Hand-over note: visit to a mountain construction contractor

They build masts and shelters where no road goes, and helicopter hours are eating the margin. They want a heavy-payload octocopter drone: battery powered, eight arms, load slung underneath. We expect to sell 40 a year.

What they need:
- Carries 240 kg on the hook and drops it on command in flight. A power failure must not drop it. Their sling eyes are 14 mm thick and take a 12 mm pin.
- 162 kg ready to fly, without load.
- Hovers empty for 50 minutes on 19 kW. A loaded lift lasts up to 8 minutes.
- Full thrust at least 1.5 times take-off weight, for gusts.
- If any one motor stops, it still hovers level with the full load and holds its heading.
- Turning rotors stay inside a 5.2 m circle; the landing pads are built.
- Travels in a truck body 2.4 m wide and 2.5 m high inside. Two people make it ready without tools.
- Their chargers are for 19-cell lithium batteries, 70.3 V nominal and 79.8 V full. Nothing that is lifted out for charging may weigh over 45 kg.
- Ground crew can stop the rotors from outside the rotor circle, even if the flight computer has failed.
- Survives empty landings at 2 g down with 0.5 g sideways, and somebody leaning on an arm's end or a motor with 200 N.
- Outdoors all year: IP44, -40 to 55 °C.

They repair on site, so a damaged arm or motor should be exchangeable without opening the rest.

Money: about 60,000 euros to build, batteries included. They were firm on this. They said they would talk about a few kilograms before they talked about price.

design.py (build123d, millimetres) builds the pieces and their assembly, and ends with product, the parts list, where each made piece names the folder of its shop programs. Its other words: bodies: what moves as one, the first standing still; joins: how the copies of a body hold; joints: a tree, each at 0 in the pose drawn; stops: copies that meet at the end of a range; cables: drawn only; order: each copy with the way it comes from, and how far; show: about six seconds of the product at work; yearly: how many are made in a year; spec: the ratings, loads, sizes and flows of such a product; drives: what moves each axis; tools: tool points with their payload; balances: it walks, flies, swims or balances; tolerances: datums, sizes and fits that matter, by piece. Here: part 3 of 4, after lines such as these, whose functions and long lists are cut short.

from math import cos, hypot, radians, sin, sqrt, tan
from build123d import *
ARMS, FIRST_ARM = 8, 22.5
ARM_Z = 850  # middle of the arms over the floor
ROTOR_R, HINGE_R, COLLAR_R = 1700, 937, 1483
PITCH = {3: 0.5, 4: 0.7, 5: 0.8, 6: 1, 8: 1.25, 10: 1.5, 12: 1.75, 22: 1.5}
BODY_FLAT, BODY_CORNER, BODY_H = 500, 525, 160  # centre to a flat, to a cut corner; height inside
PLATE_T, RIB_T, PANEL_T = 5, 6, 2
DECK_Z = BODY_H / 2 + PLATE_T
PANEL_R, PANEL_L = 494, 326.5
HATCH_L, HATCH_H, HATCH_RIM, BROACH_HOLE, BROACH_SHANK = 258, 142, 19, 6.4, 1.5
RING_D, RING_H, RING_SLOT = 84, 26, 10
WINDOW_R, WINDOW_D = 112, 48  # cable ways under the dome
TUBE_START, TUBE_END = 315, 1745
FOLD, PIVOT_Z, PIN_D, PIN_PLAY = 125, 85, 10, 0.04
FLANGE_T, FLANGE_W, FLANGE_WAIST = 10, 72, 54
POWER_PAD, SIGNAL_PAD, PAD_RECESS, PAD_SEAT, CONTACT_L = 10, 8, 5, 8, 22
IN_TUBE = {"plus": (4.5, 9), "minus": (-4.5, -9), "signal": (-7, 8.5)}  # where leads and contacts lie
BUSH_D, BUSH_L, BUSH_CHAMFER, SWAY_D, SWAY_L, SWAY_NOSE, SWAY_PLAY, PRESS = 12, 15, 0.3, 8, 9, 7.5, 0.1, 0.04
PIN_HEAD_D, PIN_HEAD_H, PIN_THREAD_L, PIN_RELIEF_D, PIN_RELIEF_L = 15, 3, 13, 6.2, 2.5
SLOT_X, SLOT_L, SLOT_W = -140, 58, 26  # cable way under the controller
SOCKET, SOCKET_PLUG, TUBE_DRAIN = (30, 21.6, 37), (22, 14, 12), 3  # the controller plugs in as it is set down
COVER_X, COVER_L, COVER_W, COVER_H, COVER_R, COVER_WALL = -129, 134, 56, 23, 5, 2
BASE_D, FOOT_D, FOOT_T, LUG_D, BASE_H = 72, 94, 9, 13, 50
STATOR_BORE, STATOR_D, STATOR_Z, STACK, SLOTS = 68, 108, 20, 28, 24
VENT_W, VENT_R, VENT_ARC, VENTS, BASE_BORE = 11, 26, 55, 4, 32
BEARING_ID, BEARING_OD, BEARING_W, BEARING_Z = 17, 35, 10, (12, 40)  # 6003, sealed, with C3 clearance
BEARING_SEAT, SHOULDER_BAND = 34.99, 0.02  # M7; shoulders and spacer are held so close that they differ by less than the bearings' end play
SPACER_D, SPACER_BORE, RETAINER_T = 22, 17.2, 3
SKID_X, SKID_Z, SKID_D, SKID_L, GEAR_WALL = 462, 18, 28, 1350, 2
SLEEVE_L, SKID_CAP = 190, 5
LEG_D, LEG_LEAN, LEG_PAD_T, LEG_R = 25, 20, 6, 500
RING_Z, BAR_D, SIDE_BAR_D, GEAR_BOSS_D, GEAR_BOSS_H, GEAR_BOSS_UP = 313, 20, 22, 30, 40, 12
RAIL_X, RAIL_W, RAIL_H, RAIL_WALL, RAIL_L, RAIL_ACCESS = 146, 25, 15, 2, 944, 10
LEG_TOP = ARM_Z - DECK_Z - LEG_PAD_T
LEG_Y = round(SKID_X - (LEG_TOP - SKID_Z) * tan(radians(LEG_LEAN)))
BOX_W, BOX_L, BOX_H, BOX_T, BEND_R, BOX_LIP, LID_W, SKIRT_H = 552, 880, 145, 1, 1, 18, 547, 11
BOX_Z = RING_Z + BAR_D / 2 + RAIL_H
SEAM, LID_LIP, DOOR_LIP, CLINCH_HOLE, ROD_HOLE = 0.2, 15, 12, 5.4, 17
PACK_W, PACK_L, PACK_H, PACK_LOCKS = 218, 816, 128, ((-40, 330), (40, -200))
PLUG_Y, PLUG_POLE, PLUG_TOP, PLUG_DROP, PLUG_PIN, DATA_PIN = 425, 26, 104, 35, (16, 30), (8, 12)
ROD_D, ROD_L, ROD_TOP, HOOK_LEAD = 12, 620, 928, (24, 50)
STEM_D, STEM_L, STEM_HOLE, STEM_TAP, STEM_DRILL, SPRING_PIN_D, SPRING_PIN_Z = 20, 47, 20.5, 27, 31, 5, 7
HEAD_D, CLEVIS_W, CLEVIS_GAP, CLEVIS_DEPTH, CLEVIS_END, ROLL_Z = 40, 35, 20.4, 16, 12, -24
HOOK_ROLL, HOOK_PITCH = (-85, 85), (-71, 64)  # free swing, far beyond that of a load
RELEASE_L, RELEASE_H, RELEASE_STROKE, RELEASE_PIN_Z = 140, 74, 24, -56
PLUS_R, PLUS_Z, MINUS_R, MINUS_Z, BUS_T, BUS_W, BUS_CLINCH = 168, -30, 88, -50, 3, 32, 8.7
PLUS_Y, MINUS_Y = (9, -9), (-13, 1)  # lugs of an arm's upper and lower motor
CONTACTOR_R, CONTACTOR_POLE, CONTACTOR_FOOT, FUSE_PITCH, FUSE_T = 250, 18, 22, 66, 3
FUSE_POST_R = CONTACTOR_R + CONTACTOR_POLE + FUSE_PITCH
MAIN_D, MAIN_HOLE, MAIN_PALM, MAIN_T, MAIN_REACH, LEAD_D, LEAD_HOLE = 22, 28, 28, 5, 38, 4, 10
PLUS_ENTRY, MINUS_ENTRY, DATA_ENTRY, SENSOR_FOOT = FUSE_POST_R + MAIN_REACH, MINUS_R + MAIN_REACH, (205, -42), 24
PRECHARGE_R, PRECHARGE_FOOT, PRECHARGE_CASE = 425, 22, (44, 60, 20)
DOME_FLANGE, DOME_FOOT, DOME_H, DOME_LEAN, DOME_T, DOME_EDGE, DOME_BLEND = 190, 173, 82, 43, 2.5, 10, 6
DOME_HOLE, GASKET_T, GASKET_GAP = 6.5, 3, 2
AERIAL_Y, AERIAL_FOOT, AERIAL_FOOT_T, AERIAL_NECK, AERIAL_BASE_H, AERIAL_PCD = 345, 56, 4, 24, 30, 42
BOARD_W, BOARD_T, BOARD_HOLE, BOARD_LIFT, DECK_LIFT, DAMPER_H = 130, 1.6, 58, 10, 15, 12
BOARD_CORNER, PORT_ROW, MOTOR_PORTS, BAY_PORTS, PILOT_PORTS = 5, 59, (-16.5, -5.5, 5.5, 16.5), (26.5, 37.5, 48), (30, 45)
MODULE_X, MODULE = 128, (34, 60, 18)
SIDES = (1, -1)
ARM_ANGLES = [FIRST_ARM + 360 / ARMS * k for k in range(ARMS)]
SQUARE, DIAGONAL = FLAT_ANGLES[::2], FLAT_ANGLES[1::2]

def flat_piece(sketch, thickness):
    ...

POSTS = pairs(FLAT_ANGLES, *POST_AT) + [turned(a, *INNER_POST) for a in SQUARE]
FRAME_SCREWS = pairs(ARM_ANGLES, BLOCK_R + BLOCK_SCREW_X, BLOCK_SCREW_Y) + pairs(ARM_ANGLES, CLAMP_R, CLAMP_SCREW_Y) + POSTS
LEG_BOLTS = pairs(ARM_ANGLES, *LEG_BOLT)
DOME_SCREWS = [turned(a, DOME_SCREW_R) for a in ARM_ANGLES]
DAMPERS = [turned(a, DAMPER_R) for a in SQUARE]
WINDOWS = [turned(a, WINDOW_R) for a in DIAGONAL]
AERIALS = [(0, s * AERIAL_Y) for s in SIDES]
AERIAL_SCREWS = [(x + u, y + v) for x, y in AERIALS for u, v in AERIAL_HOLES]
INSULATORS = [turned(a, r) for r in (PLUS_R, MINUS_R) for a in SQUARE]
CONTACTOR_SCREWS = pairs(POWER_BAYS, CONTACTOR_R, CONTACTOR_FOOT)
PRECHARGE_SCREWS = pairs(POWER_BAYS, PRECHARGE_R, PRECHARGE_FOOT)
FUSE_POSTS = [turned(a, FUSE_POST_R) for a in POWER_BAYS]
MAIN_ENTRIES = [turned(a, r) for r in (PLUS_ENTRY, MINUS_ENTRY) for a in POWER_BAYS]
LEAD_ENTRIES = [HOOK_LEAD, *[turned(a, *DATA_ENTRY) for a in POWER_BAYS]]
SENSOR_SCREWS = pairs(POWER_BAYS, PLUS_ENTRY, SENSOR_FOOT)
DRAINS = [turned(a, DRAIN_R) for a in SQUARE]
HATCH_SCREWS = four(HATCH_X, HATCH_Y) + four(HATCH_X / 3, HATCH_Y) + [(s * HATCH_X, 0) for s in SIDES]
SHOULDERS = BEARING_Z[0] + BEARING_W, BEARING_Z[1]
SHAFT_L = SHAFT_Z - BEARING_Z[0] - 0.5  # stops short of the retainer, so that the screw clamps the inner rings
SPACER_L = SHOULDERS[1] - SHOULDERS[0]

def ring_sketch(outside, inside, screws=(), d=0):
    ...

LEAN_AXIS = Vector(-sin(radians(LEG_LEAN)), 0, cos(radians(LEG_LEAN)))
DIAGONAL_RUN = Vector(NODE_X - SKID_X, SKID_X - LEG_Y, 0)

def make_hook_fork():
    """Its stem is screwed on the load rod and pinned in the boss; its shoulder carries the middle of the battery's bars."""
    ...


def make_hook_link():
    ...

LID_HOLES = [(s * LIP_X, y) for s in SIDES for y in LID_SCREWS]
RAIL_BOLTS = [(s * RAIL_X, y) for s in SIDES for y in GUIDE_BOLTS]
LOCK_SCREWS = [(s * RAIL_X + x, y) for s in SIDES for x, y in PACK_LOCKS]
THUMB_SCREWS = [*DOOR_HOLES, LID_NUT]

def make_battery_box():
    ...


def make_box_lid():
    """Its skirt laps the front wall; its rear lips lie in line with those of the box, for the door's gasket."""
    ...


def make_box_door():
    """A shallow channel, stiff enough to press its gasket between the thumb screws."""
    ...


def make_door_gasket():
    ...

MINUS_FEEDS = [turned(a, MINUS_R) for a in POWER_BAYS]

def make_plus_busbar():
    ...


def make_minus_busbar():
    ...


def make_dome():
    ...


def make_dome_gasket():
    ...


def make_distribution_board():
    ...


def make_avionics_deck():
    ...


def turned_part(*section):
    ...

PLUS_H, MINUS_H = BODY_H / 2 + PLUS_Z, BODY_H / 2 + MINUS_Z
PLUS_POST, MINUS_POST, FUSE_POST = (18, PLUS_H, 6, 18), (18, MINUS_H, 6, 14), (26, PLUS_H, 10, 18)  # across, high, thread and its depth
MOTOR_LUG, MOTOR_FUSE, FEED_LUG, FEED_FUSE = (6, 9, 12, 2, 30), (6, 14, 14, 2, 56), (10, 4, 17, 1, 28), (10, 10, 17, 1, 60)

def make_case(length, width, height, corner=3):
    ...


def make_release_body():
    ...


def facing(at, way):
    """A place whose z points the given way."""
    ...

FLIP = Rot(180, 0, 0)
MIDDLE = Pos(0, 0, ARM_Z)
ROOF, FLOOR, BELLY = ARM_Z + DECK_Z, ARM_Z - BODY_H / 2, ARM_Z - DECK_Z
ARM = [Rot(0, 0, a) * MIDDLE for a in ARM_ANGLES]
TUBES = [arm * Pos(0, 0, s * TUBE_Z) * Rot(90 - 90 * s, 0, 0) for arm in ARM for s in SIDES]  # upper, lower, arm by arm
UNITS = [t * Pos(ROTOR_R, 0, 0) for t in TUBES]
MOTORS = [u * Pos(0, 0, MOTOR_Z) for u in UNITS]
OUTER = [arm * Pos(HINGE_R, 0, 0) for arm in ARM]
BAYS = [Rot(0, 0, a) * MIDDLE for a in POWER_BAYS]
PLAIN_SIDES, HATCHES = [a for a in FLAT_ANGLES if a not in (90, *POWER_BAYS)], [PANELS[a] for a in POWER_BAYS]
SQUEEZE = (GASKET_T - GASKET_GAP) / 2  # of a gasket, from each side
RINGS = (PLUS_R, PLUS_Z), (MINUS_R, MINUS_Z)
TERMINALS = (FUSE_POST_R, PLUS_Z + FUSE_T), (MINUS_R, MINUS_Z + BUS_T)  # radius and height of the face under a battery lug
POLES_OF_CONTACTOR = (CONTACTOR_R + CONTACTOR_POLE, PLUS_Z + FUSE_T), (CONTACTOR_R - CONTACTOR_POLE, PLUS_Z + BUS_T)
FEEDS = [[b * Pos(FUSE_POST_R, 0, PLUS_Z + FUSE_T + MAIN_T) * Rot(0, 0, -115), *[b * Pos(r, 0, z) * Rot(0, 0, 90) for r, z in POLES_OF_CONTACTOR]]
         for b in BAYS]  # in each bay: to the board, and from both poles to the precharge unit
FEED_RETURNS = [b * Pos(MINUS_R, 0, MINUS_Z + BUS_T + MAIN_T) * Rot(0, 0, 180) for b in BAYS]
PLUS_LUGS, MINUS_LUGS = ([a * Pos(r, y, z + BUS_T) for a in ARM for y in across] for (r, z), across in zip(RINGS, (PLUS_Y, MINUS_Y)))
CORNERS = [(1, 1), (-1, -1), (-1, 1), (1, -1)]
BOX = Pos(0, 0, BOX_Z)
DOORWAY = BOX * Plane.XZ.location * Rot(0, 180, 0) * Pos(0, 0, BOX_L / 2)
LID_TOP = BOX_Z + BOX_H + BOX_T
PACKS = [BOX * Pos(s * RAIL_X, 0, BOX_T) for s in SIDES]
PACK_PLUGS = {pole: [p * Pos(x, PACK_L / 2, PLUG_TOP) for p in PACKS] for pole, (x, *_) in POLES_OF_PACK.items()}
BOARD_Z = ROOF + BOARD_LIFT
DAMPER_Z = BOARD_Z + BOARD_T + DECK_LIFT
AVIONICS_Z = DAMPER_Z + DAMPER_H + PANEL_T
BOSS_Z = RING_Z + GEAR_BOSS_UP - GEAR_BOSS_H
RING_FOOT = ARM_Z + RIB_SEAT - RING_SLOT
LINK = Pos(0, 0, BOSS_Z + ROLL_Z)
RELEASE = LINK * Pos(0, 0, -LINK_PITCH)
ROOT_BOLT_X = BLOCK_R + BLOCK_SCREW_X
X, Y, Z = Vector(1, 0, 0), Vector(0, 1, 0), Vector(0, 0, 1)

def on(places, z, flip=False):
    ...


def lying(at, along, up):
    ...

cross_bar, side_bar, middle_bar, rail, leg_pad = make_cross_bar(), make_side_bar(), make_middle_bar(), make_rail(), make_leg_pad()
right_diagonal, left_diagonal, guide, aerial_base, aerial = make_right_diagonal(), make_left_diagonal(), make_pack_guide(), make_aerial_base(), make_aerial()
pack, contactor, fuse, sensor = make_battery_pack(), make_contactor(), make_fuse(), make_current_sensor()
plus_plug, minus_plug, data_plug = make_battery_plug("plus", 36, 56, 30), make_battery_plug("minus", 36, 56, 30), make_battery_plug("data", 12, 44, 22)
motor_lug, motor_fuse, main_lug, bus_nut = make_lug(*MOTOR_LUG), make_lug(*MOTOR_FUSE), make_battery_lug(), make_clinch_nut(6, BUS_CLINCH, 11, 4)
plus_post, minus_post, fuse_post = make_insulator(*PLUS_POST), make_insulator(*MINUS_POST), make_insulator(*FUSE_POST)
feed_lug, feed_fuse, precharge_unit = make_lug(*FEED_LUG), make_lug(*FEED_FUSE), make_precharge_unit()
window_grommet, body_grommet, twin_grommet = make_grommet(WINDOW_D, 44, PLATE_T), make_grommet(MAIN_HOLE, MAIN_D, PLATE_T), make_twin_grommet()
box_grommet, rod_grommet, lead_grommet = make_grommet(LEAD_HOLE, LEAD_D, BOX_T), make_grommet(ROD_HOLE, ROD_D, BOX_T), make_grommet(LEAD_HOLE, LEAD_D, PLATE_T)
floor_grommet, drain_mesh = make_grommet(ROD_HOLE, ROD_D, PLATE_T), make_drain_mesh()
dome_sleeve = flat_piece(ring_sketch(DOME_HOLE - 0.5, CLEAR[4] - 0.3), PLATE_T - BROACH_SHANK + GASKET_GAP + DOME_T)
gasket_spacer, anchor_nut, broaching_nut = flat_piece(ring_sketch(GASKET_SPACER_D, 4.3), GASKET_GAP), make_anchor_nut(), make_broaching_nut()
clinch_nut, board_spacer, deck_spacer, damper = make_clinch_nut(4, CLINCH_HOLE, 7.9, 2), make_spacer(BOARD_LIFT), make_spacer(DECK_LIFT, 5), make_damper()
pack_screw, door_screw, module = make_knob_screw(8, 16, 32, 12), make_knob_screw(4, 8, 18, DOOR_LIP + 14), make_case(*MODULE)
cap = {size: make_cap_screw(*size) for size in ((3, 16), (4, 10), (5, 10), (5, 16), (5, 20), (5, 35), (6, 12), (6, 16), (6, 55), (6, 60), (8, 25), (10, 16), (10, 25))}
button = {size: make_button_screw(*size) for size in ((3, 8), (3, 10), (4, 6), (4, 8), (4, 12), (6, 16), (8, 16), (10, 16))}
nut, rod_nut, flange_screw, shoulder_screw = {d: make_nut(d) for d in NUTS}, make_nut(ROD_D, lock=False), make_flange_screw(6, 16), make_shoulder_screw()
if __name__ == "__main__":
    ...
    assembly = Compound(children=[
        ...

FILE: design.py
        *[lying((s * RAIL_X, 0, BOX_Z - RAIL_H / 2), Y, Z) * rail for s in SIDES],  # Rail
        *[Rot(0, 0, a) * Pos(LEG_R, 0, LEG_TOP) * leg_pad for a in ARM_ANGLES],  # Leg pad
        *[p * cap[8, 25] for p in on(LEG_BOLTS, LEG_TOP, True)],  # Leg bolt
        *[p * anchor_nut for p in on(LEG_BOLTS, FLOOR)],  # Leg nut

        BOX * make_battery_box(),  # Battery box-1
        BOX * Pos(0, 0, BOX_H) * make_box_lid(),  # Box lid-1
        DOORWAY * Pos(0, 0, GASKET_GAP) * make_box_door(),  # Box door-1
        DOORWAY * Pos(0, 0, -SQUEEZE) * make_door_gasket(),  # Door gasket-1
        *[DOORWAY * p * gasket_spacer for p in on(THUMB_SCREWS, 0)],  # Door spacer
        *[DOORWAY * p * clinch_nut for p in on(THUMB_SCREWS, -BOX_T, True)],  # Door nut
        *[DOORWAY * p * door_screw for p in on(THUMB_SCREWS, GASKET_GAP + BOX_T)],  # Door thumb screw
        *[p * clinch_nut for p in on(LID_HOLES, LID_TOP - 2 * BOX_T, True)],  # Lid nut
        *[p * button[4, 6] for p in on(LID_HOLES, LID_TOP)],  # Lid screw, thread lock
        *[lying((s * RAIL_X, 0, BOX_Z + BOX_T), Y, Z) * guide for s in SIDES],  # Pack guide
        *[p * cap[5, 10] for p in on(RAIL_BOLTS, BOX_Z - RAIL_WALL, True)],  # Rail screw, thread lock
        *[p * pack for p in PACKS],  # Battery pack
        *[p * pack_screw for p in on(LOCK_SCREWS, BOX_Z, True)],  # Pack thumb screw
        *[p * plus_plug for p in PACK_PLUGS["plus"]],  # Plus plug
        *[p * minus_plug for p in PACK_PLUGS["minus"]],  # Minus plug
        *[p * data_plug for p in PACK_PLUGS["data"]],  # Data plug
        *[Pos(s * RAIL_X, BOX_L / 2, LID_TOP) * twin_grommet for s in SIDES],  # Lid grommet
        *[p * body_grommet for p in on(MAIN_ENTRIES, BELLY, True)],  # Body grommet
        *[Pos(*HOOK_LEAD, z) * box_grommet for z in (BOX_Z + BOX_T, LID_TOP)],  # Box grommet
        *[Pos(0, 0, z) * rod_grommet for z in (BOX_Z + BOX_T, LID_TOP)],  # Rod grommet
        *[p * lead_grommet for p in on(LEAD_ENTRIES, FLOOR)],  # Lead grommet
        Pos(0, 0, FLOOR) * floor_grommet,  # Floor grommet-1
        *[p * drain_mesh for p in on(DRAINS, BELLY)],  # Drain mesh
        Pos(0, 0, ROD_TOP) * turned_part((0, 0), (ROD_D / 2, 0), (ROD_D / 2, -ROD_L), (0, -ROD_L)),  # Load rod-1
        Pos(0, 0, RING_FOOT + RING_H) * nut[ROD_D],  # Rod lock nut-1
        Pos(0, 0, RING_FOOT) * FLIP * rod_nut,  # Rod nut-1
        Pos(0, 0, BOSS_Z) * make_hook_fork(),  # Hook fork-1
        facing((0, -GEAR_BOSS_D / 2, BOSS_Z + SPRING_PIN_Z), Y) * flat_piece(ring_sketch(SPRING_PIN_D, SPRING_PIN_D - 2), GEAR_BOSS_D),  # Fork pin-1
        LINK * make_hook_link(),  # Hook link-1
        *[p * facing(along * CLEVIS_W / 2, along) * shoulder_screw for p, along in ((LINK, X), (RELEASE, Y))],  # Link screw
        *[p * facing(along * -CLEVIS_W / 2, -along) * nut[8] for p, along in ((LINK, X), (RELEASE, Y))],  # Link nut
        RELEASE * make_release_body(),  # Load release-1
        RELEASE * facing((-16, 0, RELEASE_PIN_Z), X) * flat_piece(Circle(6), 50),  # Release pin-1

        Pos(0, 0, ARM_Z + PLUS_Z) * make_plus_busbar(),  # Plus busbar-1
        Pos(0, 0, ARM_Z + MINUS_Z) * make_minus_busbar(),  # Minus busbar-1
        *[p * plus_post for p in on(INSULATORS[:4], FLOOR)],  # Busbar insulator
        *[p * minus_post for p in on(INSULATORS[4:], FLOOR)],  # Low insulator
        *[Rot(0, 0, a) * MIDDLE * Pos(r, 0, z + BUS_T) * button[6, 16] for r, z in RINGS for a in SQUARE],  # Busbar screw, thread lock
        *[p * motor_fuse for p in PLUS_LUGS],  # Motor fuse
        *[p * motor_lug for p in MINUS_LUGS],  # Motor lug
        *[p * Pos(0, 0, MOTOR_LUG[3]) * cap[6, 12] for p in PLUS_LUGS + MINUS_LUGS],  # Lug bolt, thread lock
        *[p * Pos(0, 0, -BUS_T) * FLIP * bus_nut for p in PLUS_LUGS + MINUS_LUGS],  # Lug nut
        *[b * Pos(CONTACTOR_R, 0, -BODY_H / 2) * contactor for b in BAYS],  # Contactor
        *[b * Pos(FUSE_POST_R - FUSE_PITCH / 2, 0, PLUS_Z) * fuse for b in BAYS],  # Fuse
        *[p * fuse_post for p in on(FUSE_POSTS, FLOOR)],  # Fuse insulator
        *[p * button[10, 16] for p in on(FUSE_POSTS, BELLY, True)],  # Insulator screw, thread lock
        *[b * Pos(r, 0, z) * main_lug for b in BAYS for r, z in TERMINALS],  # Battery lug
        *[p * feed_fuse for taps in FEEDS for p in taps],  # Feed fuse
        *[p * feed_lug for p in FEED_RETURNS],  # Feed lug
        *[b * Pos(r, 0, z + FEED_FUSE[3]) * cap[10, 16] for b in BAYS for r, z in POLES_OF_CONTACTOR],  # Contactor screw, thread lock
        *[b * Pos(r, 0, z + MAIN_T + FEED_FUSE[3]) * cap[10, 25] for b in BAYS for r, z in TERMINALS],  # Terminal bolt, thread lock
        *[b * Pos(PRECHARGE_R, 0, -BODY_H / 2) * precharge_unit for b in BAYS],  # Precharge unit
        *[p * button[4, 12] for p in on(PRECHARGE_SCREWS, BELLY, True)],  # Precharge screw, thread lock
        *[p * nut[10] for p in on(MINUS_FEEDS, ARM_Z + MINUS_Z, True)],  # Terminal nut
        *[b * Pos(PLUS_ENTRY, 0, -BODY_H / 2) * sensor for b in BAYS],  # Current sensor
        *[p * button[4, 12] for p in on(SENSOR_SCREWS, BELLY, True)],  # Sensor screw, thread lock

        Pos(0, 0, ROOF - SQUEEZE) * make_dome_gasket(),  # Dome gasket-1
        Pos(0, 0, ROOF + GASKET_GAP) * make_dome(),  # Dome-1
        *[p * button[4, 12] for p in on(DOME_SCREWS, ROOF + GASKET_GAP + DOME_T)],  # Dome screw, nylon patch
        *[p * dome_sleeve for p in on(DOME_SCREWS, ROOF - PLATE_T + BROACH_SHANK)],  # Dome sleeve
        *[p * broaching_nut for p in on(DOME_SCREWS, ROOF - PLATE_T, True)],  # Dome nut
        *[p * window_grommet for p in on(WINDOWS, ROOF)],  # Window grommet
        *[p * aerial_base for p in on(AERIALS, ROOF)],  # Aerial base
        *[p * aerial for p in on(AERIALS, ROOF + AERIAL_BASE_H)],  # Aerial
        *[p * cap[3, 16] for p in on(AERIAL_SCREWS, ROOF + AERIAL_FOOT_T)],  # Aerial screw
        *[p * nut[3] for p in on(AERIAL_SCREWS, ROOF - PLATE_T, True)],  # Aerial nut
        *[p * board_spacer for p in on(DAMPERS, ROOF)],  # Board spacer
        *[p * button[3, 10] for p in on(DAMPERS, ROOF - PLATE_T, True)],  # Spacer screw, thread lock
        Pos(0, 0, BOARD_Z) * Rot(0, 0, 45) * make_distribution_board(),  # Distribution board-1
        *[p * deck_spacer for p in on(DAMPERS, BOARD_Z + BOARD_T)],  # Deck spacer
        *[p * damper for p in on(DAMPERS, DAMPER_Z)],  # Deck damper
        Pos(0, 0, DAMPER_Z + DAMPER_H) * make_avionics_deck(),  # Avionics deck-1
        *[p * button[3, 8] for p in on(DAMPERS, AVIONICS_Z)],  # Deck screw, thread lock
        Pos(0, 0, AVIONICS_Z) * make_case(52, 86, 24, 6),  # Flight controller-1
        Pos(MODULE_X, 0, ROOF) * module,  # Satellite receiver-1
        Pos(-MODULE_X, 0, ROOF) * module,  # Radio-1
        Pos(0, -MODULE_X, ROOF) * Rot(0, 0, 90) * module,  # Remote stop-1
    ])


# ======== The product
EACH_ARM, EACH_UNIT = range(ARMS), range(2 * ARMS)
ROTOR_NAMES = [f"{level} rotor {k + 1}" for k in EACH_ARM for level in ("upper", "lower")]
LOCKED, DOME_SCREW = ", thread lock", "Dome screw, nylon patch"  # liquid thread lock would crack the dome


def nth(name, i, each=1):
    """The copies of a piece that belong to arm or unit i."""
    return [f"{name}-{i * each + j + 1}" for j in range(each)]


def one(name, i):
    return f"{name}-{i + 1}"


def every(name, count):
    return nth(name, 0, count)


def point(place, *p):
    return [round(v, 3) for v in (place * Pos(*p)).position]


def way(place, *v):
    return [round(c, 5) + 0 for c in ((place * Pos(*v)).position - place.position).normalized()]


def made(name, material, finish):
    return {name: {"folder": name.lower().replace(" ", "_"), "material": material, "finish": finish}}


def unit(name, finish, material, grams, *threads):
    return {"bought": name, "finish": finish, "material": material, "grams": grams, **({"threads": list(threads)} if threads else {})}


def thread(d, start, end, male=False):
    return {"male": male, "d": d, "pitch": PITCH[d], "from": list(start), "to": list(end)}


def insulator(outside, height, d, depth, grams):
    return unit(f"standoff insulator M{d} x {height:g}", "#8f2018 plastic", "PBT", grams, thread(d, (0, 0, 0), (0, 0, depth)), thread(d, (0, 0, height), (0, 0, height - depth)))


def screw(name, finish="#202023 zinc flake"):
    return {"bought": name, "finish": finish}


LAMINATE, AL, AL7, AL5, STAINLESS = "phenolic laminate", "aluminium 6061-T6", "aluminium 7075-T6", "aluminium 5052-H32", "stainless steel 303"
CARBON, ANODISED, PAINT, BLACK = "#1f1f21 plastic", "#17171a anodised", "#161617 paint", "black plastic"
FLANGE_SCREW = unit("flanged button head screw M6 x 16, to ISO 7380-2", "#202023 zinc flake", "steel", 5, thread(6, (0, 0, 0), (0, 0, -16), True))
BROACHING_NUT = unit("knurled broaching nut M4 for laminate", "stainless steel", "stainless steel", 1, thread(4, (0, 0, -BROACH_SHANK), (0, 0, 2)))
GASKET_SPACER = unit("plain spacer 8 x 4.3 x 2", "stainless steel", "stainless steel", 0.6)
RELEASE_UNIT = "electric cargo release 500 kg, 60 to 80 V 40 W linear actuator with limit switches"
pieces = {}

for names, material, finish in (
        (("Bottom plate", "Top plate", "Side panel", "Rear panel", "Hatch panel", "Hatch", "Rib", "Avionics deck"), LAMINATE, CARBON),
        (("Centre ring", "Post", "Inner clamp", "Collar", "Motor mount", "Tie plate", "Controller tray", "Controller cover",
          "Motor base", "Motor bell", "Hub washer", "Aerial base", "Pack guide"), AL, ANODISED),
        (("Bearing spacer",), AL, "aluminium"), (("Tube liner",), AL7, "aluminium"),
        (("Root block", "Inner tube", "Outer tube", "Inner hinge", "Outer hinge", "Hook fork"), AL7, ANODISED),
        (("Skid", "Side leg", "Slant leg", "Cross bar", "Side bar", "Middle bar", "Right diagonal", "Left diagonal", "Rod boss", "Rail", "Leg pad"), AL, PAINT),
        (("Battery box", "Box lid", "Box door"), AL5, PAINT),
        (("Motor shaft", "Sway pin"), STAINLESS, "stainless steel"), (("Shaft retainer", "Hook link"), "stainless steel 304", "stainless steel"),
        (("Pivot pin",), "stainless steel 420", "stainless steel"), (("Hinge bush",), "phosphor bronze", "bronze"),
        (("Plus busbar", "Minus busbar"), "copper", "tin"), (("Cable saddle", "Lead guide", "Mouth bush", "Hinge socket", "Hinge plug"), "PA12", BLACK),
        (("Skid sleeve",), "rubber EPDM", "black rubber"), (("Dome",), "ASA", BLACK),
        (("Dome gasket", "Hatch gasket", "Door gasket", "Hinge gasket", "Saddle gasket"), "foam", "black foam"), (("Distribution board",), "FR4", "green plastic")):
    for name in names:
        pieces |= made(name, material, finish)
pieces |= {  # socket screws are of class 10.9 or better
    "Top screw" + LOCKED: FLANGE_SCREW, "Bottom screw" + LOCKED: FLANGE_SCREW, "Busbar screw" + LOCKED: screw("ISO7380 M6x16"),
    "Clamp screw" + LOCKED: screw("ISO4762 M5x20"), "Mount screw" + LOCKED: screw("ISO4762 M5x20"),
    "Inner sleeve screw" + LOCKED: screw("ISO4762 M5x16"), "Outer sleeve screw" + LOCKED: screw("ISO4762 M5x16"),
    "Root bolt": screw("ISO4762 M6x60"), "Root nut": screw("ISO10511 M6"), "Cross bolt": screw("ISO4762 M6x55"), "Cross nut": screw("ISO10511 M6"), "Pivot nut": screw("ISO10511 M8"),
    "Tray screw" + LOCKED: screw("ISO4762 M4x10"), "Cover screw" + LOCKED: screw("ISO7380 M3x8"), "Motor screw" + LOCKED: screw("ISO4762 M6x16"),
    "Shaft screw" + LOCKED: screw("ISO7380 M8x16"), "Hub screw" + LOCKED: screw("ISO4762 M5x35"),
    "Leg bolt": screw("ISO4762 M8x25"), "Rail screw" + LOCKED: screw("ISO4762 M5x10"),
    "Lid screw" + LOCKED: screw("ISO7380 M4x6"), "Lid nut": screw("CLINCH M4"), "Door nut": screw("CLINCH M4"), "Dome nut": BROACHING_NUT, "Hatch nut": BROACHING_NUT,
    "Hatch screw" + LOCKED: screw("ISO7380 M4x8"), "Hatch spacer": GASKET_SPACER, "Door spacer": GASKET_SPACER,
    DOME_SCREW: screw("ISO7380 M4x12"), "Sensor screw" + LOCKED: screw("ISO7380 M4x12"), "Precharge screw" + LOCKED: screw("ISO7380 M4x12"),
    "Aerial screw": screw("ISO4762 M3x16"), "Aerial nut": screw("ISO10511 M3"), "Spacer screw" + LOCKED: screw("ISO7380 M3x10"), "Deck screw" + LOCKED: screw("ISO7380 M3x8"),
    "Load rod": screw(f"ROD M{ROD_D}x{ROD_L}"), "Rod lock nut": screw(f"ISO10511 M{ROD_D}"), "Rod nut": screw(f"ISO4032 M{ROD_D}"),  # rod of class 8.8
    "Leg nut": unit("bonded anchor nut M8, self-locking", "stainless steel", "stainless steel", 10, thread(8, (0, 0, 0), (0, 0, 11))),
    "Link screw": unit(f"shoulder screw {PIN_D} x {CLEVIS_W} M8, to ISO 7379", "#202023 zinc flake", "steel", 35, thread(8, (0, 0, -CLEVIS_W), (0, 0, -CLEVIS_W - PIN_THREAD_L), True)),
    "Link nut": screw("ISO10511 M8"), "Fork pin": unit(f"slotted spring pin {SPRING_PIN_D} x {GEAR_BOSS_D}, to ISO 8752", "stainless steel", "stainless steel", 3),
    "Lug bolt" + LOCKED: screw("ISO4762 M6x12", "zinc steel"), "Lug nut": screw("CLINCH M6", "zinc steel"), "Insulator screw" + LOCKED: screw("ISO7380 M10x16"),
    "Contactor screw" + LOCKED: screw("ISO4762 M10x16", "zinc steel"), "Terminal bolt" + LOCKED: screw("ISO4762 M10x25", "zinc steel"),
    "Terminal nut": screw("ISO10511 M10", "zinc steel"),
    "Bearing inner ring": {"bought": "BEARING 6003"}, "Bearing outer ring": {"bought": "BEARING 6003"},
    "Motor stator": unit("frameless outrunner motor 108 x 28, 24N28P, 55 rpm/V, 80 V 5 kW, sensorless, potted, with thermistor", "#3a2114 paint", "copper", 900),
    "Motor rotor": unit("frameless outrunner motor 108 x 28, 24N28P, 55 rpm/V, 80 V 5 kW, sensorless, potted, with thermistor", PAINT, "steel", 430),
    "Motor controller": unit("potted field-oriented motor controller 100 V, 120 A lasting, 200 A peak, isolated PWM and CAN, thermistor input", BLACK, "epoxy", 190),
    "Controller socket": unit("keyed floating socket 100 V, 2 x 200 A and 6 signal, IP67", BLACK, "PBT", 35),
    "Upper propeller": unit("carbon propeller 49 x 20 in, clockwise", CARBON, "carbon fibre", 390),
    "Lower propeller": unit("carbon propeller 49 x 20 in, anticlockwise", CARBON, "carbon fibre", 390),
    "Navigation lamp": unit("LED navigation lamp for 40 mm tube, 12 V 1 W", "#132a17 plastic", "PC", 22),
    "Lock pin": unit("ball lock pin 10 x 72", "blackened steel", "stainless steel", 58),
    "Socket contact": unit("crimp contact pad 200 A, 16 mm2, 5 mm deep in a nylon collar with an 8 mm mouth", "silver", "copper", 6), "Plug contact": unit("sprung crimp contact 200 A, 16 mm2, 5.5 mm nose, 2 mm stroke at 30 N", "silver", "copper", 9),
    "Socket insert": unit("signal insert, four gilt pads", BLACK, "PBT", 1.5), "Plug insert": unit("signal insert, four gilt spring pins", BLACK, "PBT", 2),
    "Battery pack": unit("lithium battery pack 19S 70.3 V 117 Ah 8200 Wh, IP65, with protection, thermistors, soft start and CAN", "#2c2e33 paint", "aluminium", 37000,
                         *[thread(8, (x, y, 0), (x, y, 18)) for x, y in PACK_LOCKS]),
    "Plus plug": unit("single-pole battery plug 100 V 1000 A, latching, IP67, key A", "#c2561a plastic", "PA6", 220),
    "Minus plug": unit("single-pole battery plug 100 V 1000 A, latching, IP67, key B", BLACK, "PA6", 220), "Data plug": unit("five-pole data plug, latching, IP67", BLACK, "PA6", 14),
    "Pack thumb screw": unit("knob screw M8 x 16, with nylon locking patch", BLACK, "steel", 22, thread(8, (0, 0, 0), (0, 0, -16), True)),
    "Door thumb screw": unit("tall thumb screw M4 x 8, with nylon locking patch", BLACK, "steel", 9, thread(4, (0, 0, 0), (0, 0, -8), True)),
    "Contactor": unit("sealed DC contactor 100 V 1000 A, coil 72 V 3 W with suppressor", "#303033 plastic", "PA6", 650,
                      *[thread(10, (s * CONTACTOR_POLE, 0, PLUS_H), (s * CONTACTOR_POLE, 0, PLUS_H - 16)) for s in SIDES],
                      *[thread(6, (0, s * CONTACTOR_FOOT, 0), (0, s * CONTACTOR_FOOT, 15)) for s in SIDES]),
    "Fuse": unit("bolt-down fuse 100 V 1250 A", "tin", "copper", 220), "Motor fuse": unit("cable-limiter fuse 100 V 150 A, M6 palm and 16 mm2 crimp", "tin", "copper", 30),
    "Feed fuse": unit("in-line fuse 125 V 10 A on an M10 ring terminal", "tin", "copper", 9), "Feed lug": unit("crimp cable lug 1.25 mm2 M10", "tin", "copper", 1.5),
    "Precharge unit": unit("precharge unit 100 V, 10 ohm, that passes the coil's current once the bus is charged", "dark grey paint", "aluminium", 80,
                           *[thread(4, (0, s * PRECHARGE_FOOT, 0), (0, s * PRECHARGE_FOOT, 10)) for s in SIDES]),
    "Current sensor": unit("Hall current sensor 2000 A, 5 V", "#20458f plastic", "PBT", 110, *[thread(4, (0, s * SENSOR_FOOT, 0), (0, s * SENSOR_FOOT, 10)) for s in SIDES]),
    "Busbar insulator": insulator(*PLUS_POST, 26), "Low insulator": insulator(*MINUS_POST, 17), "Fuse insulator": insulator(*FUSE_POST, 58),
    "Motor lug": unit("crimp cable lug 16 mm2 M6", "tin", "copper", 7), "Battery lug": unit("right-angle crimp cable lug 150 mm2 M10", "tin", "copper", 85),
    **{f"{name} grommet": unit(f"rubber grommet for a {hole} mm hole in a {wall} mm wall", "black rubber", "rubber EPDM", grams) for name, hole, wall, grams in (
        ("Body", MAIN_HOLE, PLATE_T, 2), ("Rod", ROD_HOLE, BOX_T, 1.5), ("Floor", ROD_HOLE, PLATE_T, 2), ("Box", LEAD_HOLE, BOX_T, 0.5), ("Lead", LEAD_HOLE, PLATE_T, 0.6), ("Window", WINDOW_D, PLATE_T, 4))},
    "Lid grommet": unit("slide-in rubber grommet for two 22 mm cables and a lead", "black rubber", "rubber EPDM", 36), "Slit seal": unit("closed-cell foam strip 4.5 x 8 x 55", "black foam", "foam", 0.3),
    "Drain mesh": unit("woven wire mesh thimble 5 x 4 with 12 mm rim, 0.5 mm openings", "stainless steel", "stainless steel", 0.2),
    "Dome sleeve": unit("plain spacer 6 x 4.2 x 8", "stainless steel", "stainless steel", 0.9), "Skid cap": unit("rubber plug for 28 x 2 tube", "black rubber", "rubber EPDM", 12),
    "Stop button": unit("emergency stop switch 22 mm, three normally closed contacts, 110 V DC 1 A, IP65", "red plastic", "PA6", 50, thread(22, (0, 0, 0), (0, 0, -12), True)),
    "Stop button nut": unit("switch nut M22 x 1.5", BLACK, "PA6", 2, thread(22, (0, 0, 0), (0, 0, 5))),
    "Load release": unit(RELEASE_UNIT, ANODISED, "aluminium", 850),
    "Release pin": unit(RELEASE_UNIT, "stainless steel", "stainless steel", 44),
    "Aerial": unit("helical satellite aerial, M12 stud with nylon locking patch", BLACK, "PC", 30, thread(12, (0, 0, 0), (0, 0, -16), True)),
    "Board spacer": unit("hex spacer M3 x 10, tapped through", "brass", "brass", 2, thread(3, (0, 0, 0), (0, 0, BOARD_LIFT))),
    "Deck spacer": unit("hex spacer M3 x 15, with stud", "brass", "brass", 3, thread(3, (0, 0, 0), (0, 0, -5), True), thread(3, (0, 0, DECK_LIFT), (0, 0, DECK_LIFT - 7))),
    "Deck damper": unit("bonded vibration mount M3, 10 x 12", "black rubber", "rubber NR", 3, thread(3, (0, 0, 0), (0, 0, -6), True), thread(3, (0, 0, DAMPER_H), (0, 0, DAMPER_H - 7))),
    "Flight controller": unit("flight controller 5 V 3 W, two supply inlets, three IMUs, barometer, compass, two CAN buses, 16 PWM outputs", "#c2561a plastic", "ABS", 95),
    "Satellite receiver": unit("two-aerial RTK satellite receiver 5 V 1 W", "dark grey paint", "aluminium", 45),
    "Remote stop": unit("radio stop receiver 60 to 100 V 1 W, two separate channels with latching contacts 110 V DC 1 A", "yellow plastic", "ABS", 60),
    "Radio": unit("control and video radio link 12 V 5 W, with its aerials", "dark grey plastic", "ABS", 70)}

bodies = {"frame": ["Bottom plate-1"], "hook link": ["Hook link-1"], "hook": ["Load release-1", "Link screw-2", "Link nut-2"], "release pin": ["Release pin-1"]}
joins, joints, stops, drives = [], [], [], []
for k in EACH_ARM:
    arm, lock, fold, units = f"outer arm {k + 1}", f"lock {k + 1}", f"fold {k + 1}", (2 * k, 2 * k + 1)
    bodies[f"lock pin {k + 1}"] = nth("Lock pin", k)
    bodies[arm] = [c for name, each in (
        ("Outer hinge", 1), ("Outer tube", 2), ("Hinge bush", 4), ("Hinge plug", 2), ("Plug contact", 4), ("Plug insert", 2), ("Hinge gasket", 2),
        ("Outer sleeve screw" + LOCKED, 2), ("Collar", 1), ("Motor mount", 2), ("Controller socket", 2), ("Saddle gasket", 2),
        ("Tie plate", 1), ("Mount screw" + LOCKED, 4), ("Controller tray", 2), ("Tray screw" + LOCKED, 4), ("Cable saddle", 2), ("Motor controller", 2),
        ("Controller cover", 2), ("Cover screw" + LOCKED, 8), ("Navigation lamp", 2), ("Motor base", 2), ("Motor screw" + LOCKED, 8), ("Motor stator", 2),
        ("Bearing outer ring", 4)) for c in nth(name, k, each)]
    bodies[arm] += [nth(name, i, each)[-1] for i in units for name, each in (("Tube liner", 3), ("Cross bolt", 2), ("Cross nut", 2))] + [nth("Clamp screw" + LOCKED, k, 3)[2]]
    joints += [{"name": lock, "type": "slide", "on": "frame", "moves": f"lock pin {k + 1}", "at": point(OUTER[k], 0, 0, -PIVOT_Z), "axis": way(ARM[k], 0, 1, 0),
                "range": [0, FLANGE_W + 13], "comes_out": True},
               {"name": fold, "type": "hinge", "on": "frame", "moves": arm, "at": point(OUTER[k], 0, 0, PIVOT_Z), "axis": way(ARM[k], 0, -1, 0),
                "range": [0, FOLD], "after": {lock: FLANGE_W + 13}, "holds_by": [one("Lock pin", k), one("Outer hinge", k)]}]  # folded, it leans on its stop, past centre, and takes the pin in its eyes
    stops += [{"joint": fold, "at": at, "between": [one("Outer hinge", k), one("Inner hinge", k)]} for at in (0, FOLD)]
    joins += [[c, one("Outer hinge", k), "press"] for c in nth("Hinge bush", k, 4)] + [[one("Sway pin", k), one("Inner hinge", k), "press"]]
    joins.append([one("Slit seal", k), one("Root block", k), "press"])
for i, rotor in enumerate(ROTOR_NAMES):
    k, inner, outer = i // 2, one("Inner tube", i), one("Outer tube", i)
    bodies[rotor] = [c for name, each in (("Motor rotor", 1), ("Motor bell", 1), ("Motor shaft", 1), ("Bearing inner ring", 2), ("Bearing spacer", 1), ("Shaft retainer", 1),
                                          ("Shaft screw" + LOCKED, 1), ("Hub washer", 1), ("Hub screw" + LOCKED, 4)) for c in nth(name, i, each)]
    bodies[rotor] += nth(("Upper propeller", "Lower propeller")[i % 2], k)
    joints.append({"name": rotor, "type": "hinge", "on": f"outer arm {k + 1}", "moves": rotor, "at": point(MOTORS[i], 0, 0, BASE_H), "axis": [0, 0, -SIDES[i % 2]]})
    drives.append({"joint": rotor, "by": [one("Motor stator", i), one("Motor rotor", i)], "rated": 18, "peak": 30, "speed": 3000 * 6, "brake": False})
    joins += [[inner, one(name, k), "clamp"] for name in ("Inner clamp", "Root block", "Inner hinge")]
    joins += [[outer, one("Outer hinge", k), "clamp"], [outer, one("Collar", k), "clamp"], [outer, one("Motor mount", i), "clamp"]]
    joins += [[c, t, "glue"] for c, t in zip(nth("Tube liner", i, 3), (inner, inner, outer))]
    for end, half, held in (("Socket", "Inner hinge", inner), ("Plug", "Outer hinge", outer)):  # contacts are potted in their carrier
        carrier = one(f"Hinge {end.lower()}", i)
        joins += [[c, one(half, k), "glue"] for c in (carrier, held)] + [[c, carrier, "glue"] for c in [*nth(f"{end} contact", i, 2), one(f"{end} insert", i)]]
    joins += [[c, one("Cable saddle", i), "glue"] for c in (one("Controller socket", i), one("Saddle gasket", i))]
    joins += [[one("Hinge gasket", i), one("Outer hinge", k), "glue"], [one("Lead guide", i), nth("Tube liner", i, 3)[0], "glue"], [one("Mouth bush", i), inner, "glue"],
              [one("Navigation lamp", i), outer, "glue"], [one("Cable saddle", i), outer, "glue"], [one("Motor controller", i), one("Controller cover", i), "glue"],
              [one("Motor stator", i), one("Motor base", i), "glue"], [one("Motor rotor", i), one("Motor bell", i), "glue"]]
    joins += [[c, one("Motor base", i), "press"] for c in nth("Bearing outer ring", i, 2)]  # with retaining compound, as the seat eases when it is hot
joints += [{"name": "hook roll", "type": "hinge", "on": "frame", "moves": "hook link", "at": point(LINK, 0, 0, 0), "axis": [1, 0, 0], "range": list(HOOK_ROLL), "holds_by": "load"},
           {"name": "hook pitch", "type": "hinge", "on": "hook link", "moves": "hook", "at": point(RELEASE, 0, 0, 0), "axis": [0, 1, 0], "range": list(HOOK_PITCH), "holds_by": "load"},
           {"name": "release", "type": "slide", "on": "hook", "moves": "release pin", "at": point(RELEASE, 0, 0, RELEASE_PIN_Z), "axis": [1, 0, 0], "range": [0, RELEASE_STROKE]}]
stops += [{"joint": joint, "at": at, "between": ["Load release-1", stop]} for joint, ends, stop in (("hook roll", HOOK_ROLL, "Hook fork-1"), ("hook pitch", HOOK_PITCH, "Link screw-1")) for at in ends]
drives.append({"joint": "release", "by": ["Load release-1", "Release pin-1"], "rated": 1200, "peak": 1800, "speed": 10, "brake": True})

# The landing gear is TIG welded in a jig, and aged for 8 h at 175 C before it is coated
DIAGONALS, DOOR_NUTS, HATCH_COUNT = every("Right diagonal", 2) + every("Left diagonal", 2), every("Door nut", len(THUMB_SCREWS)), len(HATCH_SCREWS)
FLOOR_GROMMETS, LID_GROMMETS = ([one("Box grommet", n), one("Rod grommet", n)] for n in range(2))
WALLS = every("Side panel", len(PLAIN_SIDES)) + every("Hatch panel", 2) + ["Rear panel-1"]
for n, (i, j) in enumerate(CORNERS):
    side, slant, right, rear = one("Side leg", n), one("Slant leg", n), SIDES.index(i), SIDES.index(j)
    pad = lambda x, y: one("Leg pad", min(EACH_ARM, key=lambda k: hypot(ARM[k].x_axis.direction.X * LEG_R - x, ARM[k].x_axis.direction.Y * LEG_R - y)))
    joins += [[a, b, "weld"] for a, b in (
        (side, one("Skid", right)), (slant, one("Skid", right)), (one("Side bar", right), side), (one("Cross bar", rear), slant), (DIAGONALS[n], side), (DIAGONALS[n], slant),
        (side, pad(i * SKID_X, j * LEG_Y)), (slant, pad(i * LEG_Y, j * SKID_X)), (one("Rail", right), one("Cross bar", rear)))]
    joins += [[one("Skid sleeve", n), one("Skid", right), "glue"], [one("Skid cap", n), one("Skid", right), "press"]]
joins += [[one("Middle bar", n), other, "weld"] for n in range(2) for other in ("Rod boss-1", one("Side bar", n), one("Rail", n))]
joins += [[c, wall, "press"] for wall, parts in (("Battery box-1", every("Lid nut", 8) + DOOR_NUTS[:-1]), ("Box lid-1", DOOR_NUTS[-1:]),
                                                 ("Top plate-1", every("Dome nut", 8)), ("Plus busbar-1", nth("Lug nut", 0, 2 * ARMS)), ("Minus busbar-1", nth("Lug nut", 1, 2 * ARMS)),
                                                 ("Rod boss-1", ["Fork pin-1"]), ("Hook fork-1", ["Fork pin-1"])) for c in parts]
joins += [[c, wall, "snap"] for wall, grommets in (("Battery box-1", FLOOR_GROMMETS), ("Box lid-1", LID_GROMMETS), ("Top plate-1", every("Window grommet", 4)),
                                                   ("Bottom plate-1", every("Body grommet", 4) + every("Lead grommet", 3) + ["Floor grommet-1"])) for c in grommets]
for n in range(2):
    joins += [[c, one("Hatch panel", n), "press"] for c in nth("Hatch nut", n, HATCH_COUNT)] + [[one("Hatch gasket", n), one("Hatch panel", n), "glue"]]
    joins += [[one(pole, n), one("Battery pack", n), "press"] for pole in ("Plus plug", "Minus plug", "Data plug")]  # the plugs latch by a catch of their own
# Epoxy fills the ribs' slots and holds the legs' nuts, the drains' mesh and the door's spacers; polyurethane sealant beds the panels, the lid and the guides; foam tape holds the avionics; gaskets are self-adhesive.
joins += [[c, other, "glue"] for c in every("Rib", 4) for other in ("Bottom plate-1", "Centre ring-1")] + [[c, "Bottom plate-1", "glue"] for c in WALLS + every("Leg nut", len(LEG_BOLTS)) + every("Drain mesh", len(DRAINS))]
joins += [[c, "Battery box-1", "glue"] for c in ["Box lid-1", *every("Pack guide", 2)]] + [[c, "Box door-1", "glue"] for c in ["Door gasket-1", *every("Door spacer", len(THUMB_SCREWS))]]
joins += [["Flight controller-1", "Avionics deck-1", "glue"]] + [[c, "Top plate-1", "glue"] for c in ("Satellite receiver-1", "Radio-1", "Remote stop-1")]

# In each piece's own coordinates. A last reamer goes through the closed hinge by hand, once the bushes are pressed in; it has no program
tolerances = {"Hinge bush": {"features": [{"at": [(BUSH_D + PRESS) / 2, 0, -BUSH_L / 2], "size": "js6"}]},
              "Sway pin": {"features": [{"at": [(SWAY_D + PRESS) / 2, 0, -SWAY_L / 2], "size": "js6"}]},
              "Motor shaft": {"features": [{"at": [BEARING_ID / 2, 0, -SHAFT_L / 2], "size": "js6"}]},
              "Motor base": {"features": [*[{"at": [BEARING_SEAT / 2, 0, z + BEARING_W / 2], "size": "JS7"} for z in BEARING_Z],
                                          *[{"at": [(BASE_BORE + 1) / 2, 0, z], "place": SHOULDER_BAND} for z in SHOULDERS]]},
              "Bearing spacer": {"datums": [[SPACER_D / 2 - 1, 0, 0]], "features": [{"at": [SPACER_D / 2 - 1, 0, SPACER_L], "place": SHOULDER_BAND}]},
              "together": [["Inner hinge", "Hinge bush"]]}


def put(copies, come, travel, place=Location()):
    return {"put": [copies] if isinstance(copies, str) else copies, "from": way(place, *come), "travel": travel}


def put_round(copies, place, *moves):
    """A way in round corners; the moves run from the seat outward."""
    return {"put": [copies] if isinstance(copies, str) else copies, "path": [[round(c * Vector(m).length, 2) for c in way(place, *m)] for m in moves]}


def group(name, first, *steps):
    return {"group": name, "steps": [{"put": [first]}, *steps]}


ABOVE, BELOW, OUT, IN, LEFT, RIGHT = (0, 0, 1), (0, 0, -1), (1, 0, 0), (-1, 0, 0), (0, 1, 0), (0, -1, 0)


def landing_gear():
    steps = [put(one(name, n), (s, 0, 0), 30) for name in ("Middle bar", "Side bar") for n, s in enumerate(SIDES)]
    for n, (i, j) in enumerate(CORNERS):
        steps += [put(one("Side leg", n), (0, j, 0), 30), put(DIAGONALS[n], (i * DIAGONAL_RUN.X, j * DIAGONAL_RUN.Y, 0), 30)]
    steps += [put(every("Rail", 2), ABOVE, 30), put(every("Cross bar", 2), BELOW, 30)]
    steps += [put(one("Slant leg", n), (i * LEAN_AXIS.X, 0, LEAN_AXIS.Z), 350) for n, (i, j) in enumerate(CORNERS)]
    steps += [put(every("Skid", 2), BELOW, 40), put(every("Leg pad", 8), ABOVE, 30)]
    return group("landing gear", "Rod boss-1", *steps)


def lined_tube(i, half):
    """Each liner is pushed to its place with the nylon piece behind it, and a pin through the cross hole keeps both there until the glue has set."""
    liners, t = nth("Tube liner", i, 3), TUBES[i]
    fill = [(liners[0], IN, 230), (one("Lead guide", i), IN, 230), (one("Mouth bush", i), IN, 20), (liners[1], OUT, 50), (one("Hinge socket", i), OUT, 50)]
    if half == "Outer":
        fill = [(liners[2], IN, 50), (one("Hinge plug", i), IN, 50)]
    return group(f"{half.lower()} tube {i + 1}", one(f"{half} tube", i), *[put(*step, t) for step in fill])


def half_arm(k, half, n, come):
    """A pair of lined tubes, clamped and cross-bolted in their hinge half. Their leads go in from the face, contacts last."""
    units, arm = (2 * k, 2 * k + 1), ARM[k]
    back, end = tuple(-c for c in come), "Socket" if half == "Inner" else "Plug"
    return [*[step for i in units for step in (lined_tube(i, half), put(f"@{half.lower()} tube {i + 1}", come, 140, arm))],
            put([nth("Cross bolt", i, 2)[n] for i in units], LEFT, 65, arm), put([nth("Cross nut", i, 2)[n] for i in units], RIGHT, 20, arm),
            put(nth(f"{half} sleeve screw" + LOCKED, k, 2), RIGHT if half == "Inner" else LEFT, 30, arm),
            put(nth(f"{end} contact", k, 4) + nth(f"{end} insert", k, 2), back, 40, arm)]


def inner_arm(k):
    """Block and clamp are threaded on the tubes on the bench, so that their bores are in line before the arm is set on the plate."""
    arm, screws = ARM[k], nth("Clamp screw" + LOCKED, k, 3)
    return group(f"inner arm {k + 1}", one("Inner hinge", k), put(one("Sway pin", k), OUT, 25, arm), *half_arm(k, "Inner", 0, IN),
                 put(one("Root block", k), IN, 230, arm), put(nth("Root bolt", k, 2), LEFT, 80, arm), put(nth("Root nut", k, 2), RIGHT, 20, arm),
                 put(one("Inner clamp", k), IN, 40, arm), put(screws[:2], LEFT, 30, arm), put(one("Slit seal", k), OUT, 20, arm))


def power_unit(i):
    up, down = way(UNITS[i], *ABOVE), way(UNITS[i], *BELOW)
    rings = list(zip(nth("Bearing outer ring", i, 2), nth("Bearing inner ring", i, 2)))
    return [group(f"bell {i + 1}", one("Motor bell", i), put(one("Motor rotor", i), down, 15), put(one("Motor shaft", i), up, 65)),
            group(f"motor {i + 1}", one("Motor base", i), put(one("Motor stator", i), up, 45), put(list(rings[0]), down, 30), put(one("Bearing spacer", i), up, 35),
                  put(list(rings[1]), up, 20), put(f"@bell {i + 1}", up, 50), put(one("Shaft retainer", i), down, 20), put(one("Shaft screw" + LOCKED, i), down, 35)),
            group(f"power unit {i + 1}", one("Controller tray", i), put(one("Motor mount", i), down, 20), put(f"@motor {i + 1}", up, 30), put(nth("Motor screw" + LOCKED, i, 4), down, 25)),
            group(f"controller {i + 1}", one("Controller cover", i), put(one("Motor controller", i), down, 30))]


def outer_arm(k):
    arm, units, bushes = ARM[k], (2 * k, 2 * k + 1), nth("Hinge bush", k, 4)
    steps = [put(bushes[::2], LEFT, 40, arm), put(bushes[1::2], RIGHT, 40, arm), *half_arm(k, "Outer", 1, OUT), put(nth("Hinge gasket", k, 2), IN, 20, arm),
             put(one("Collar", k), OUT, 290, arm), put(nth("Clamp screw" + LOCKED, k, 3)[2], LEFT, 30, arm)]
    for i in units:
        steps += [put(f"@power unit {i + 1}", OUT, 290, arm), put(nth("Tray screw" + LOCKED, i, 2), ABOVE, 20, UNITS[i]), put(one("Navigation lamp", i), OUT, 40, arm),
                  *[put(c, ABOVE, 50, UNITS[i]) for c in (one("Cable saddle", i), one("Controller socket", i), one("Saddle gasket", i), f"@controller {i + 1}")],
                  *[put_round(nth("Cover screw" + LOCKED, 2 * i + n, 2), UNITS[i], (0, 0, -15), (0, s * 40, 0)) for n, s in enumerate(SIDES)]]
    steps += [put(one("Tie plate", k), LEFT, 60, arm), put(nth("Mount screw" + LOCKED, k, 4), LEFT, 70, arm)]
    return [*[g for i in units for g in power_unit(i)], group(f"outer arm {k + 1}", one("Outer hinge", k), *steps)]


BOTTOM_SCREWS = every("Bottom screw" + LOCKED, len(FRAME_SCREWS + INSULATORS + CONTACTOR_SCREWS))
MAIN_LUGS, MAIN_BOLTS = every("Battery lug", 4), every("Terminal bolt" + LOCKED, 4)  # plus, minus, bay by bay
order = [landing_gear(), {"put": ["@landing gear"]},
         *[put(one(name, n), (0, j, 0), travel) for name, travel in (("Skid sleeve", SLEEVE_L + 10), ("Skid cap", 30)) for n, (i, j) in enumerate(CORNERS)],
         group("lid", "Box lid-1", put(LID_GROMMETS, ABOVE, 15), put(DOOR_NUTS[-1], RIGHT, 20)),
         group("box", "Battery box-1", *[put_round(nth("Lid nut", n, 4), BOX, (0, 0, -10), (-s * 40, 0, 0), (0, 0, 40)) for n, s in enumerate(SIDES)],
               put(DOOR_NUTS[:-1], RIGHT, 20), put(FLOOR_GROMMETS + every("Pack guide", 2), ABOVE, 150), put("@lid", ABOVE, 30), put(every("Lid screw" + LOCKED, 8), ABOVE, 15)),
         put("@box", LEFT, 950), put(every("Rail screw" + LOCKED, 8), BELOW, 30),
         *[inner_arm(k) for k in EACH_ARM],
         group("body", "Bottom plate-1", put(every("Body grommet", 4) + every("Drain mesh", len(DRAINS)), BELOW, 15),
               put(every("Leg nut", len(LEG_BOLTS)) + every("Lead grommet", 3) + ["Floor grommet-1"], ABOVE, 20),
               *[put(f"@inner arm {k + 1}", ABOVE, 40) for k in EACH_ARM],
               put(every("Post", len(POSTS)) + every("Busbar insulator", 4) + every("Low insulator", 4) + every("Contactor", 2)
                   + every("Fuse insulator", 2) + every("Current sensor", 2) + every("Precharge unit", 2), ABOVE, 180),
               put(BOTTOM_SCREWS + every("Insulator screw" + LOCKED, 2) + every("Sensor screw" + LOCKED, 4) + every("Precharge screw" + LOCKED, 4), BELOW, 25)),
         put("@body", ABOVE, 40), *[put(bolt, BELOW, 30) for bolt in every("Leg bolt", 16)],
         group("plus ring", "Plus busbar-1", put(nth("Lug nut", 0, 2 * ARMS), BELOW, 15)),
         group("minus ring", "Minus busbar-1", put(nth("Lug nut", 1, 2 * ARMS), BELOW, 15), put(MAIN_LUGS[1::2], ABOVE, 40), put(every("Feed lug", 2), ABOVE, 20),
               put(MAIN_BOLTS[1::2], ABOVE, 40), put(every("Terminal nut", 2), BELOW, 25)),
         put("@minus ring", ABOVE, 160), put("@plus ring", ABOVE, 130), put(every("Busbar screw" + LOCKED, 8) + every("Fuse", 2), ABOVE, 140),
         put(MAIN_LUGS[::2], ABOVE, 140), put(every("Feed fuse", 6), ABOVE, 130), put(every("Contactor screw" + LOCKED, 4) + MAIN_BOLTS[::2], ABOVE, 140),
         put(every("Motor fuse", 2 * ARMS) + every("Motor lug", 2 * ARMS), ABOVE, 140), put(every("Lug bolt" + LOCKED, 4 * ARMS), ABOVE, 150)]
order += [put(every("Rib", 4), ABOVE, 180), put("Hook fork-1", BELOW, 60), put("Fork pin-1", LEFT, 40),
          group("load rod", "Load rod-1", put("Rod nut-1", ABOVE, 80), put("Centre ring-1", ABOVE, 80), put("Rod lock nut-1", ABOVE, 30)), put("@load rod", ABOVE, ROD_L + 20),
          put("Hook link-1", BELOW, 30), put("Link screw-1", OUT, 60), put("Link nut-1", IN, 25),
          put(["Load release-1", "Release pin-1"], BELOW, 30), put("Link screw-2", LEFT, 60), put("Link nut-2", RIGHT, 25)]
order += [group("rear panel", "Rear panel-1", put("Stop button-1", LEFT, 50), put("Stop button nut-1", RIGHT, 50)),
          *[group(f"hatch panel {n + 1}", one("Hatch panel", n), put(nth("Hatch nut", n, HATCH_COUNT), IN, 15, bay)) for n, bay in enumerate(BAYS)],
          put(every("Side panel", len(PLAIN_SIDES)) + ["@rear panel", "@hatch panel 1", "@hatch panel 2"], ABOVE, 175),
          *[put(nth(name, n, each), OUT, 20, bay) for n, bay in enumerate(BAYS)
            for name, each in (("Hatch gasket", 1), ("Hatch spacer", HATCH_COUNT), ("Hatch", 1), ("Hatch screw" + LOCKED, HATCH_COUNT))],
          group("roof", "Top plate-1", put(every("Dome nut", 8), BELOW, 15),
                put(every("Window grommet", 4) + every("Aerial base", 2) + every("Board spacer", 4) + ["Satellite receiver-1", "Radio-1", "Remote stop-1"], ABOVE, 15),
                put(every("Aerial screw", 8) + every("Aerial", 2), ABOVE, 40), put(every("Aerial nut", 8) + every("Spacer screw" + LOCKED, 4), BELOW, 15)),
          put("@roof", ABOVE, 30), put(every("Top screw" + LOCKED, len(FRAME_SCREWS)), ABOVE, 25),
          *[put(copies, ABOVE, 30) for copies in ("Distribution board-1", every("Deck spacer", 4), every("Deck damper", 4), "Avionics deck-1",
                                                  every("Deck screw" + LOCKED, 4) + ["Flight controller-1"])],
          put("Dome gasket-1", ABOVE, 90), put("Dome-1", ABOVE, 90), put(every("Dome sleeve", 8), ABOVE, 20), put(every(DOME_SCREW, 8), ABOVE, 20)]
for k in EACH_ARM:
    order += [*outer_arm(k), put(f"@outer arm {k + 1}", OUT, 40, ARM[k]), put([one("Pivot pin", k), one("Lock pin", k)], LEFT, 95, ARM[k]), put(one("Pivot nut", k), RIGHT, 25, ARM[k])]
for level, (name, come) in enumerate((("Upper propeller", ABOVE), ("Lower propeller", BELOW))):
    order += [put(every(name, ARMS), come, 30), put([one("Hub washer", i) for i in EACH_UNIT[level::2]], come, 20),
              put([c for i in EACH_UNIT[level::2] for c in nth("Hub screw" + LOCKED, i, 4)], come, 45)]
order += [put(every("Battery pack", 2), LEFT, 900), put(every("Pack thumb screw", 4), BELOW, 30), put(every("Plus plug", 2) + every("Minus plug", 2) + every("Data plug", 2), LEFT, 100),
          put(every("Lid grommet", 2), LEFT, 50), group("door", "Box door-1", put("Door gasket-1", RIGHT, 20), put(every("Door spacer", len(THUMB_SCREWS)), RIGHT, 20)),
          put("@door", LEFT, 60), put(every("Door thumb screw", len(THUMB_SCREWS)), LEFT, 25)]

# Rails
#   60 to 79.8 V, 1,200 A in loaded hover (1,400 A at 60 V) and 2,500 A for seconds: two packs, each through its 1,000 A plugs (the manual disconnect), 150 mm2 silicone
#     cable, a Hall sensor, a 1,250 A fuse and a 1,000 A contactor to the plus ring, and back from the minus ring. The frame carries no current.
#   60 to 79.8 V, 1 A, never switched: from each pack's terminal through a 10 A feed fuse and 1.25 mm2 wire to the distribution board.
#   5 V, 1 A, twice: a converter on each pack feeds one inlet of the flight controller and that pack's sensor; the controller feeds the satellite receiver.
#   12 V, 1 A: a converter on both packs, for the radio.
# Loads and inputs
#   Each of 16 motors: three 8 mm2 phase leads and a thermistor lead from its own controller (120 A, 200 A peak), which has a 150 A fuse, a 16 mm2 pair from the rings
#     and a signal lead from the board, all three across the hinge by sprung contacts. It senses the rotor from the windings, and feeds the tube's lamp. No brakes,
#     encoders or fans. Each controller has a PWM line of its own, and CAN at 500 kbit/s (stubs to 5.5 m, 27.5 m in all; here 1.6 and 13.5) as second way and for
#     its readings. Odd arms share one bus and even arms the other, so that each bus has as many rotors of either hand.
#   Contactor coils: each from its own pack through its own fuse, latching channel of the remote stop, contact of the stop button, and precharge unit, which first
#     charges the controllers across the open poles. The flight controller has no part in this. The pilot's transmitter switches on, and stops the rotors from
#     outside their ring; the channels stay as they are if its signal is lost. The button makes the aircraft safe for loading and service.
#   Load release: fed from both packs through the stop button's third contact; it keeps its load without power.
#   Packs: a data lead each, for cell voltages and temperatures. In flight their protection warns, and the flight controller lands; it doesn't cut.
#   Current sensors: one lead each to the board. Aerials: one coaxial lead each to the receiver.
#   The plugs on the small leads, and the ties that hold them, aren't drawn
RED, BLACK_LEAD, SIGNAL = "red rubber", "black rubber", "grey rubber"
WORLD, FLAT = Location(), [Rot(0, 0, a) * MIDDLE for a in DIAGONAL]
PORT_Z, ROOF_Z = BOARD_Z + BOARD_T - ARM_Z, DECK_Z
cables = []


def cable(d, finish, body, *stations, ends_on=None):
    """Each station: the place that it is measured from, a point, and the way that the cable runs there."""
    cables.append({"d": d, "finish": finish, "through": [[body, point(place, *p), way(place, *v)] for place, p, v in stations]})
    cables[-1]["through"][-1][0] = ends_on or body


def from_board(bay, port, down_at):
    """Up out of a socket on the board, over in an arch, and down through the window beside it."""
    r, s = down_at
    return [(bay, (PORT_ROW, port, PORT_Z), ABOVE), (bay, ((PORT_ROW + r) / 2, (port + s) / 2, PORT_Z + (r - PORT_ROW) / 2 + 4), (r - PORT_ROW, s - port, 0)),
            (bay, (r, s, ROOF_Z + 4), BELOW), (bay, (r, s, ROOF_Z - 8), BELOW)]


def from_pack(plug, entry, straight, level):
    """Straight up out of a pack's plug to a height, across through a level, and up through the belly."""
    start, end = point(plug, 0, PLUG_Y - PACK_L / 2, 0), point(*entry)
    (x, y), (u, v) = start[:2], end[:2]
    return [(WORLD, start, ABOVE), (WORLD, (x, y, straight), ABOVE), (WORLD, ((x + u) / 2, (y + v) / 2, level), (u - x, v - y, (BELLY - straight) / 5)), (WORLD, (u, v, BELLY), ABOVE)]


def barrel_end(lug):
    return lug[4], 0, lug[1] / 2 + 0.3


for i in EACH_UNIT:
    k, lower, t, u = i // 2, i % 2, TUBES[i], UNITS[i]
    arm, outer = ARM[k], f"outer arm {k + 1}"
    inner = {name: [(t, (x, *yz), OUT) for x in (TUBE_START - 5, ROOT_BOLT_X, HINGE_R - CONTACT_L)] for name, yz in IN_TUBE.items()}
    cable(8, RED, "frame", (PLUS_LUGS[i], barrel_end(MOTOR_FUSE), OUT), *inner["plus"])
    under = [(arm, (PLUS_R + 8, MINUS_Y[lower] - 2 * (1 - lower), MINUS_Z - 2), OUT)] + [(arm, (250, -21, -14), (1, 0, 1.3))] * (1 - lower)
    cable(8, BLACK_LEAD, "frame", (MINUS_LUGS[i], barrel_end(MOTOR_LUG), OUT), *under, *inner["minus"])
    port = MOTOR_PORTS[2 * (k % 2) + lower]
    turn = [(arm, (235, 25, -5), (1, 0, -1))] * lower
    cable(4, SIGNAL, "frame", *from_board(FLAT[k // 2], port, (WINDOW_R, port)), *turn, *inner["signal"])
    for name, d, finish in (("signal", 4, SIGNAL), ("plus", 8, RED), ("minus", 8, BLACK_LEAD)):
        cable(d, finish, outer, (t, (HINGE_R + CONTACT_L, *IN_TUBE[name]), OUT), (u, (SLOT_X - SOCKET[0] / 2, *IN_TUBE[name]), OUT))
    for d, finish, y, z in ((6, BLACK_LEAD, -6.5, 3.5), (6, BLACK_LEAD, 0, 3.5), (6, BLACK_LEAD, 6.5, 3.5), (2, SIGNAL, 3.25, 7.5)):
        cable(d, finish, outer, (MOTORS[i], (COVER_X + 56, y, z), OUT), (MOTORS[i], (-65, y, z), OUT), (MOTORS[i], (-43.25 - z / 2, y, STATOR_Z - 5), (0.6, 0, 1)))
    for finish, y in ((RED, 1.5), (BLACK_LEAD, -1.5)):
        cable(1.6, finish, outer, (u, (SLOT_X + SOCKET[0] / 2, y, 0), OUT), (t, (TUBE_END - 12, y, 0), OUT))
REAR, NEAR, FAR, PAN = Rot(0, 0, 90) * MIDDLE, WINDOW_R - 12, WINDOW_R + 12, -BODY_H / 2
BUTTON_END, CASE_TOP = PANEL_R + PANEL_T / 2 - 40, PAN + PRECHARGE_CASE[2]
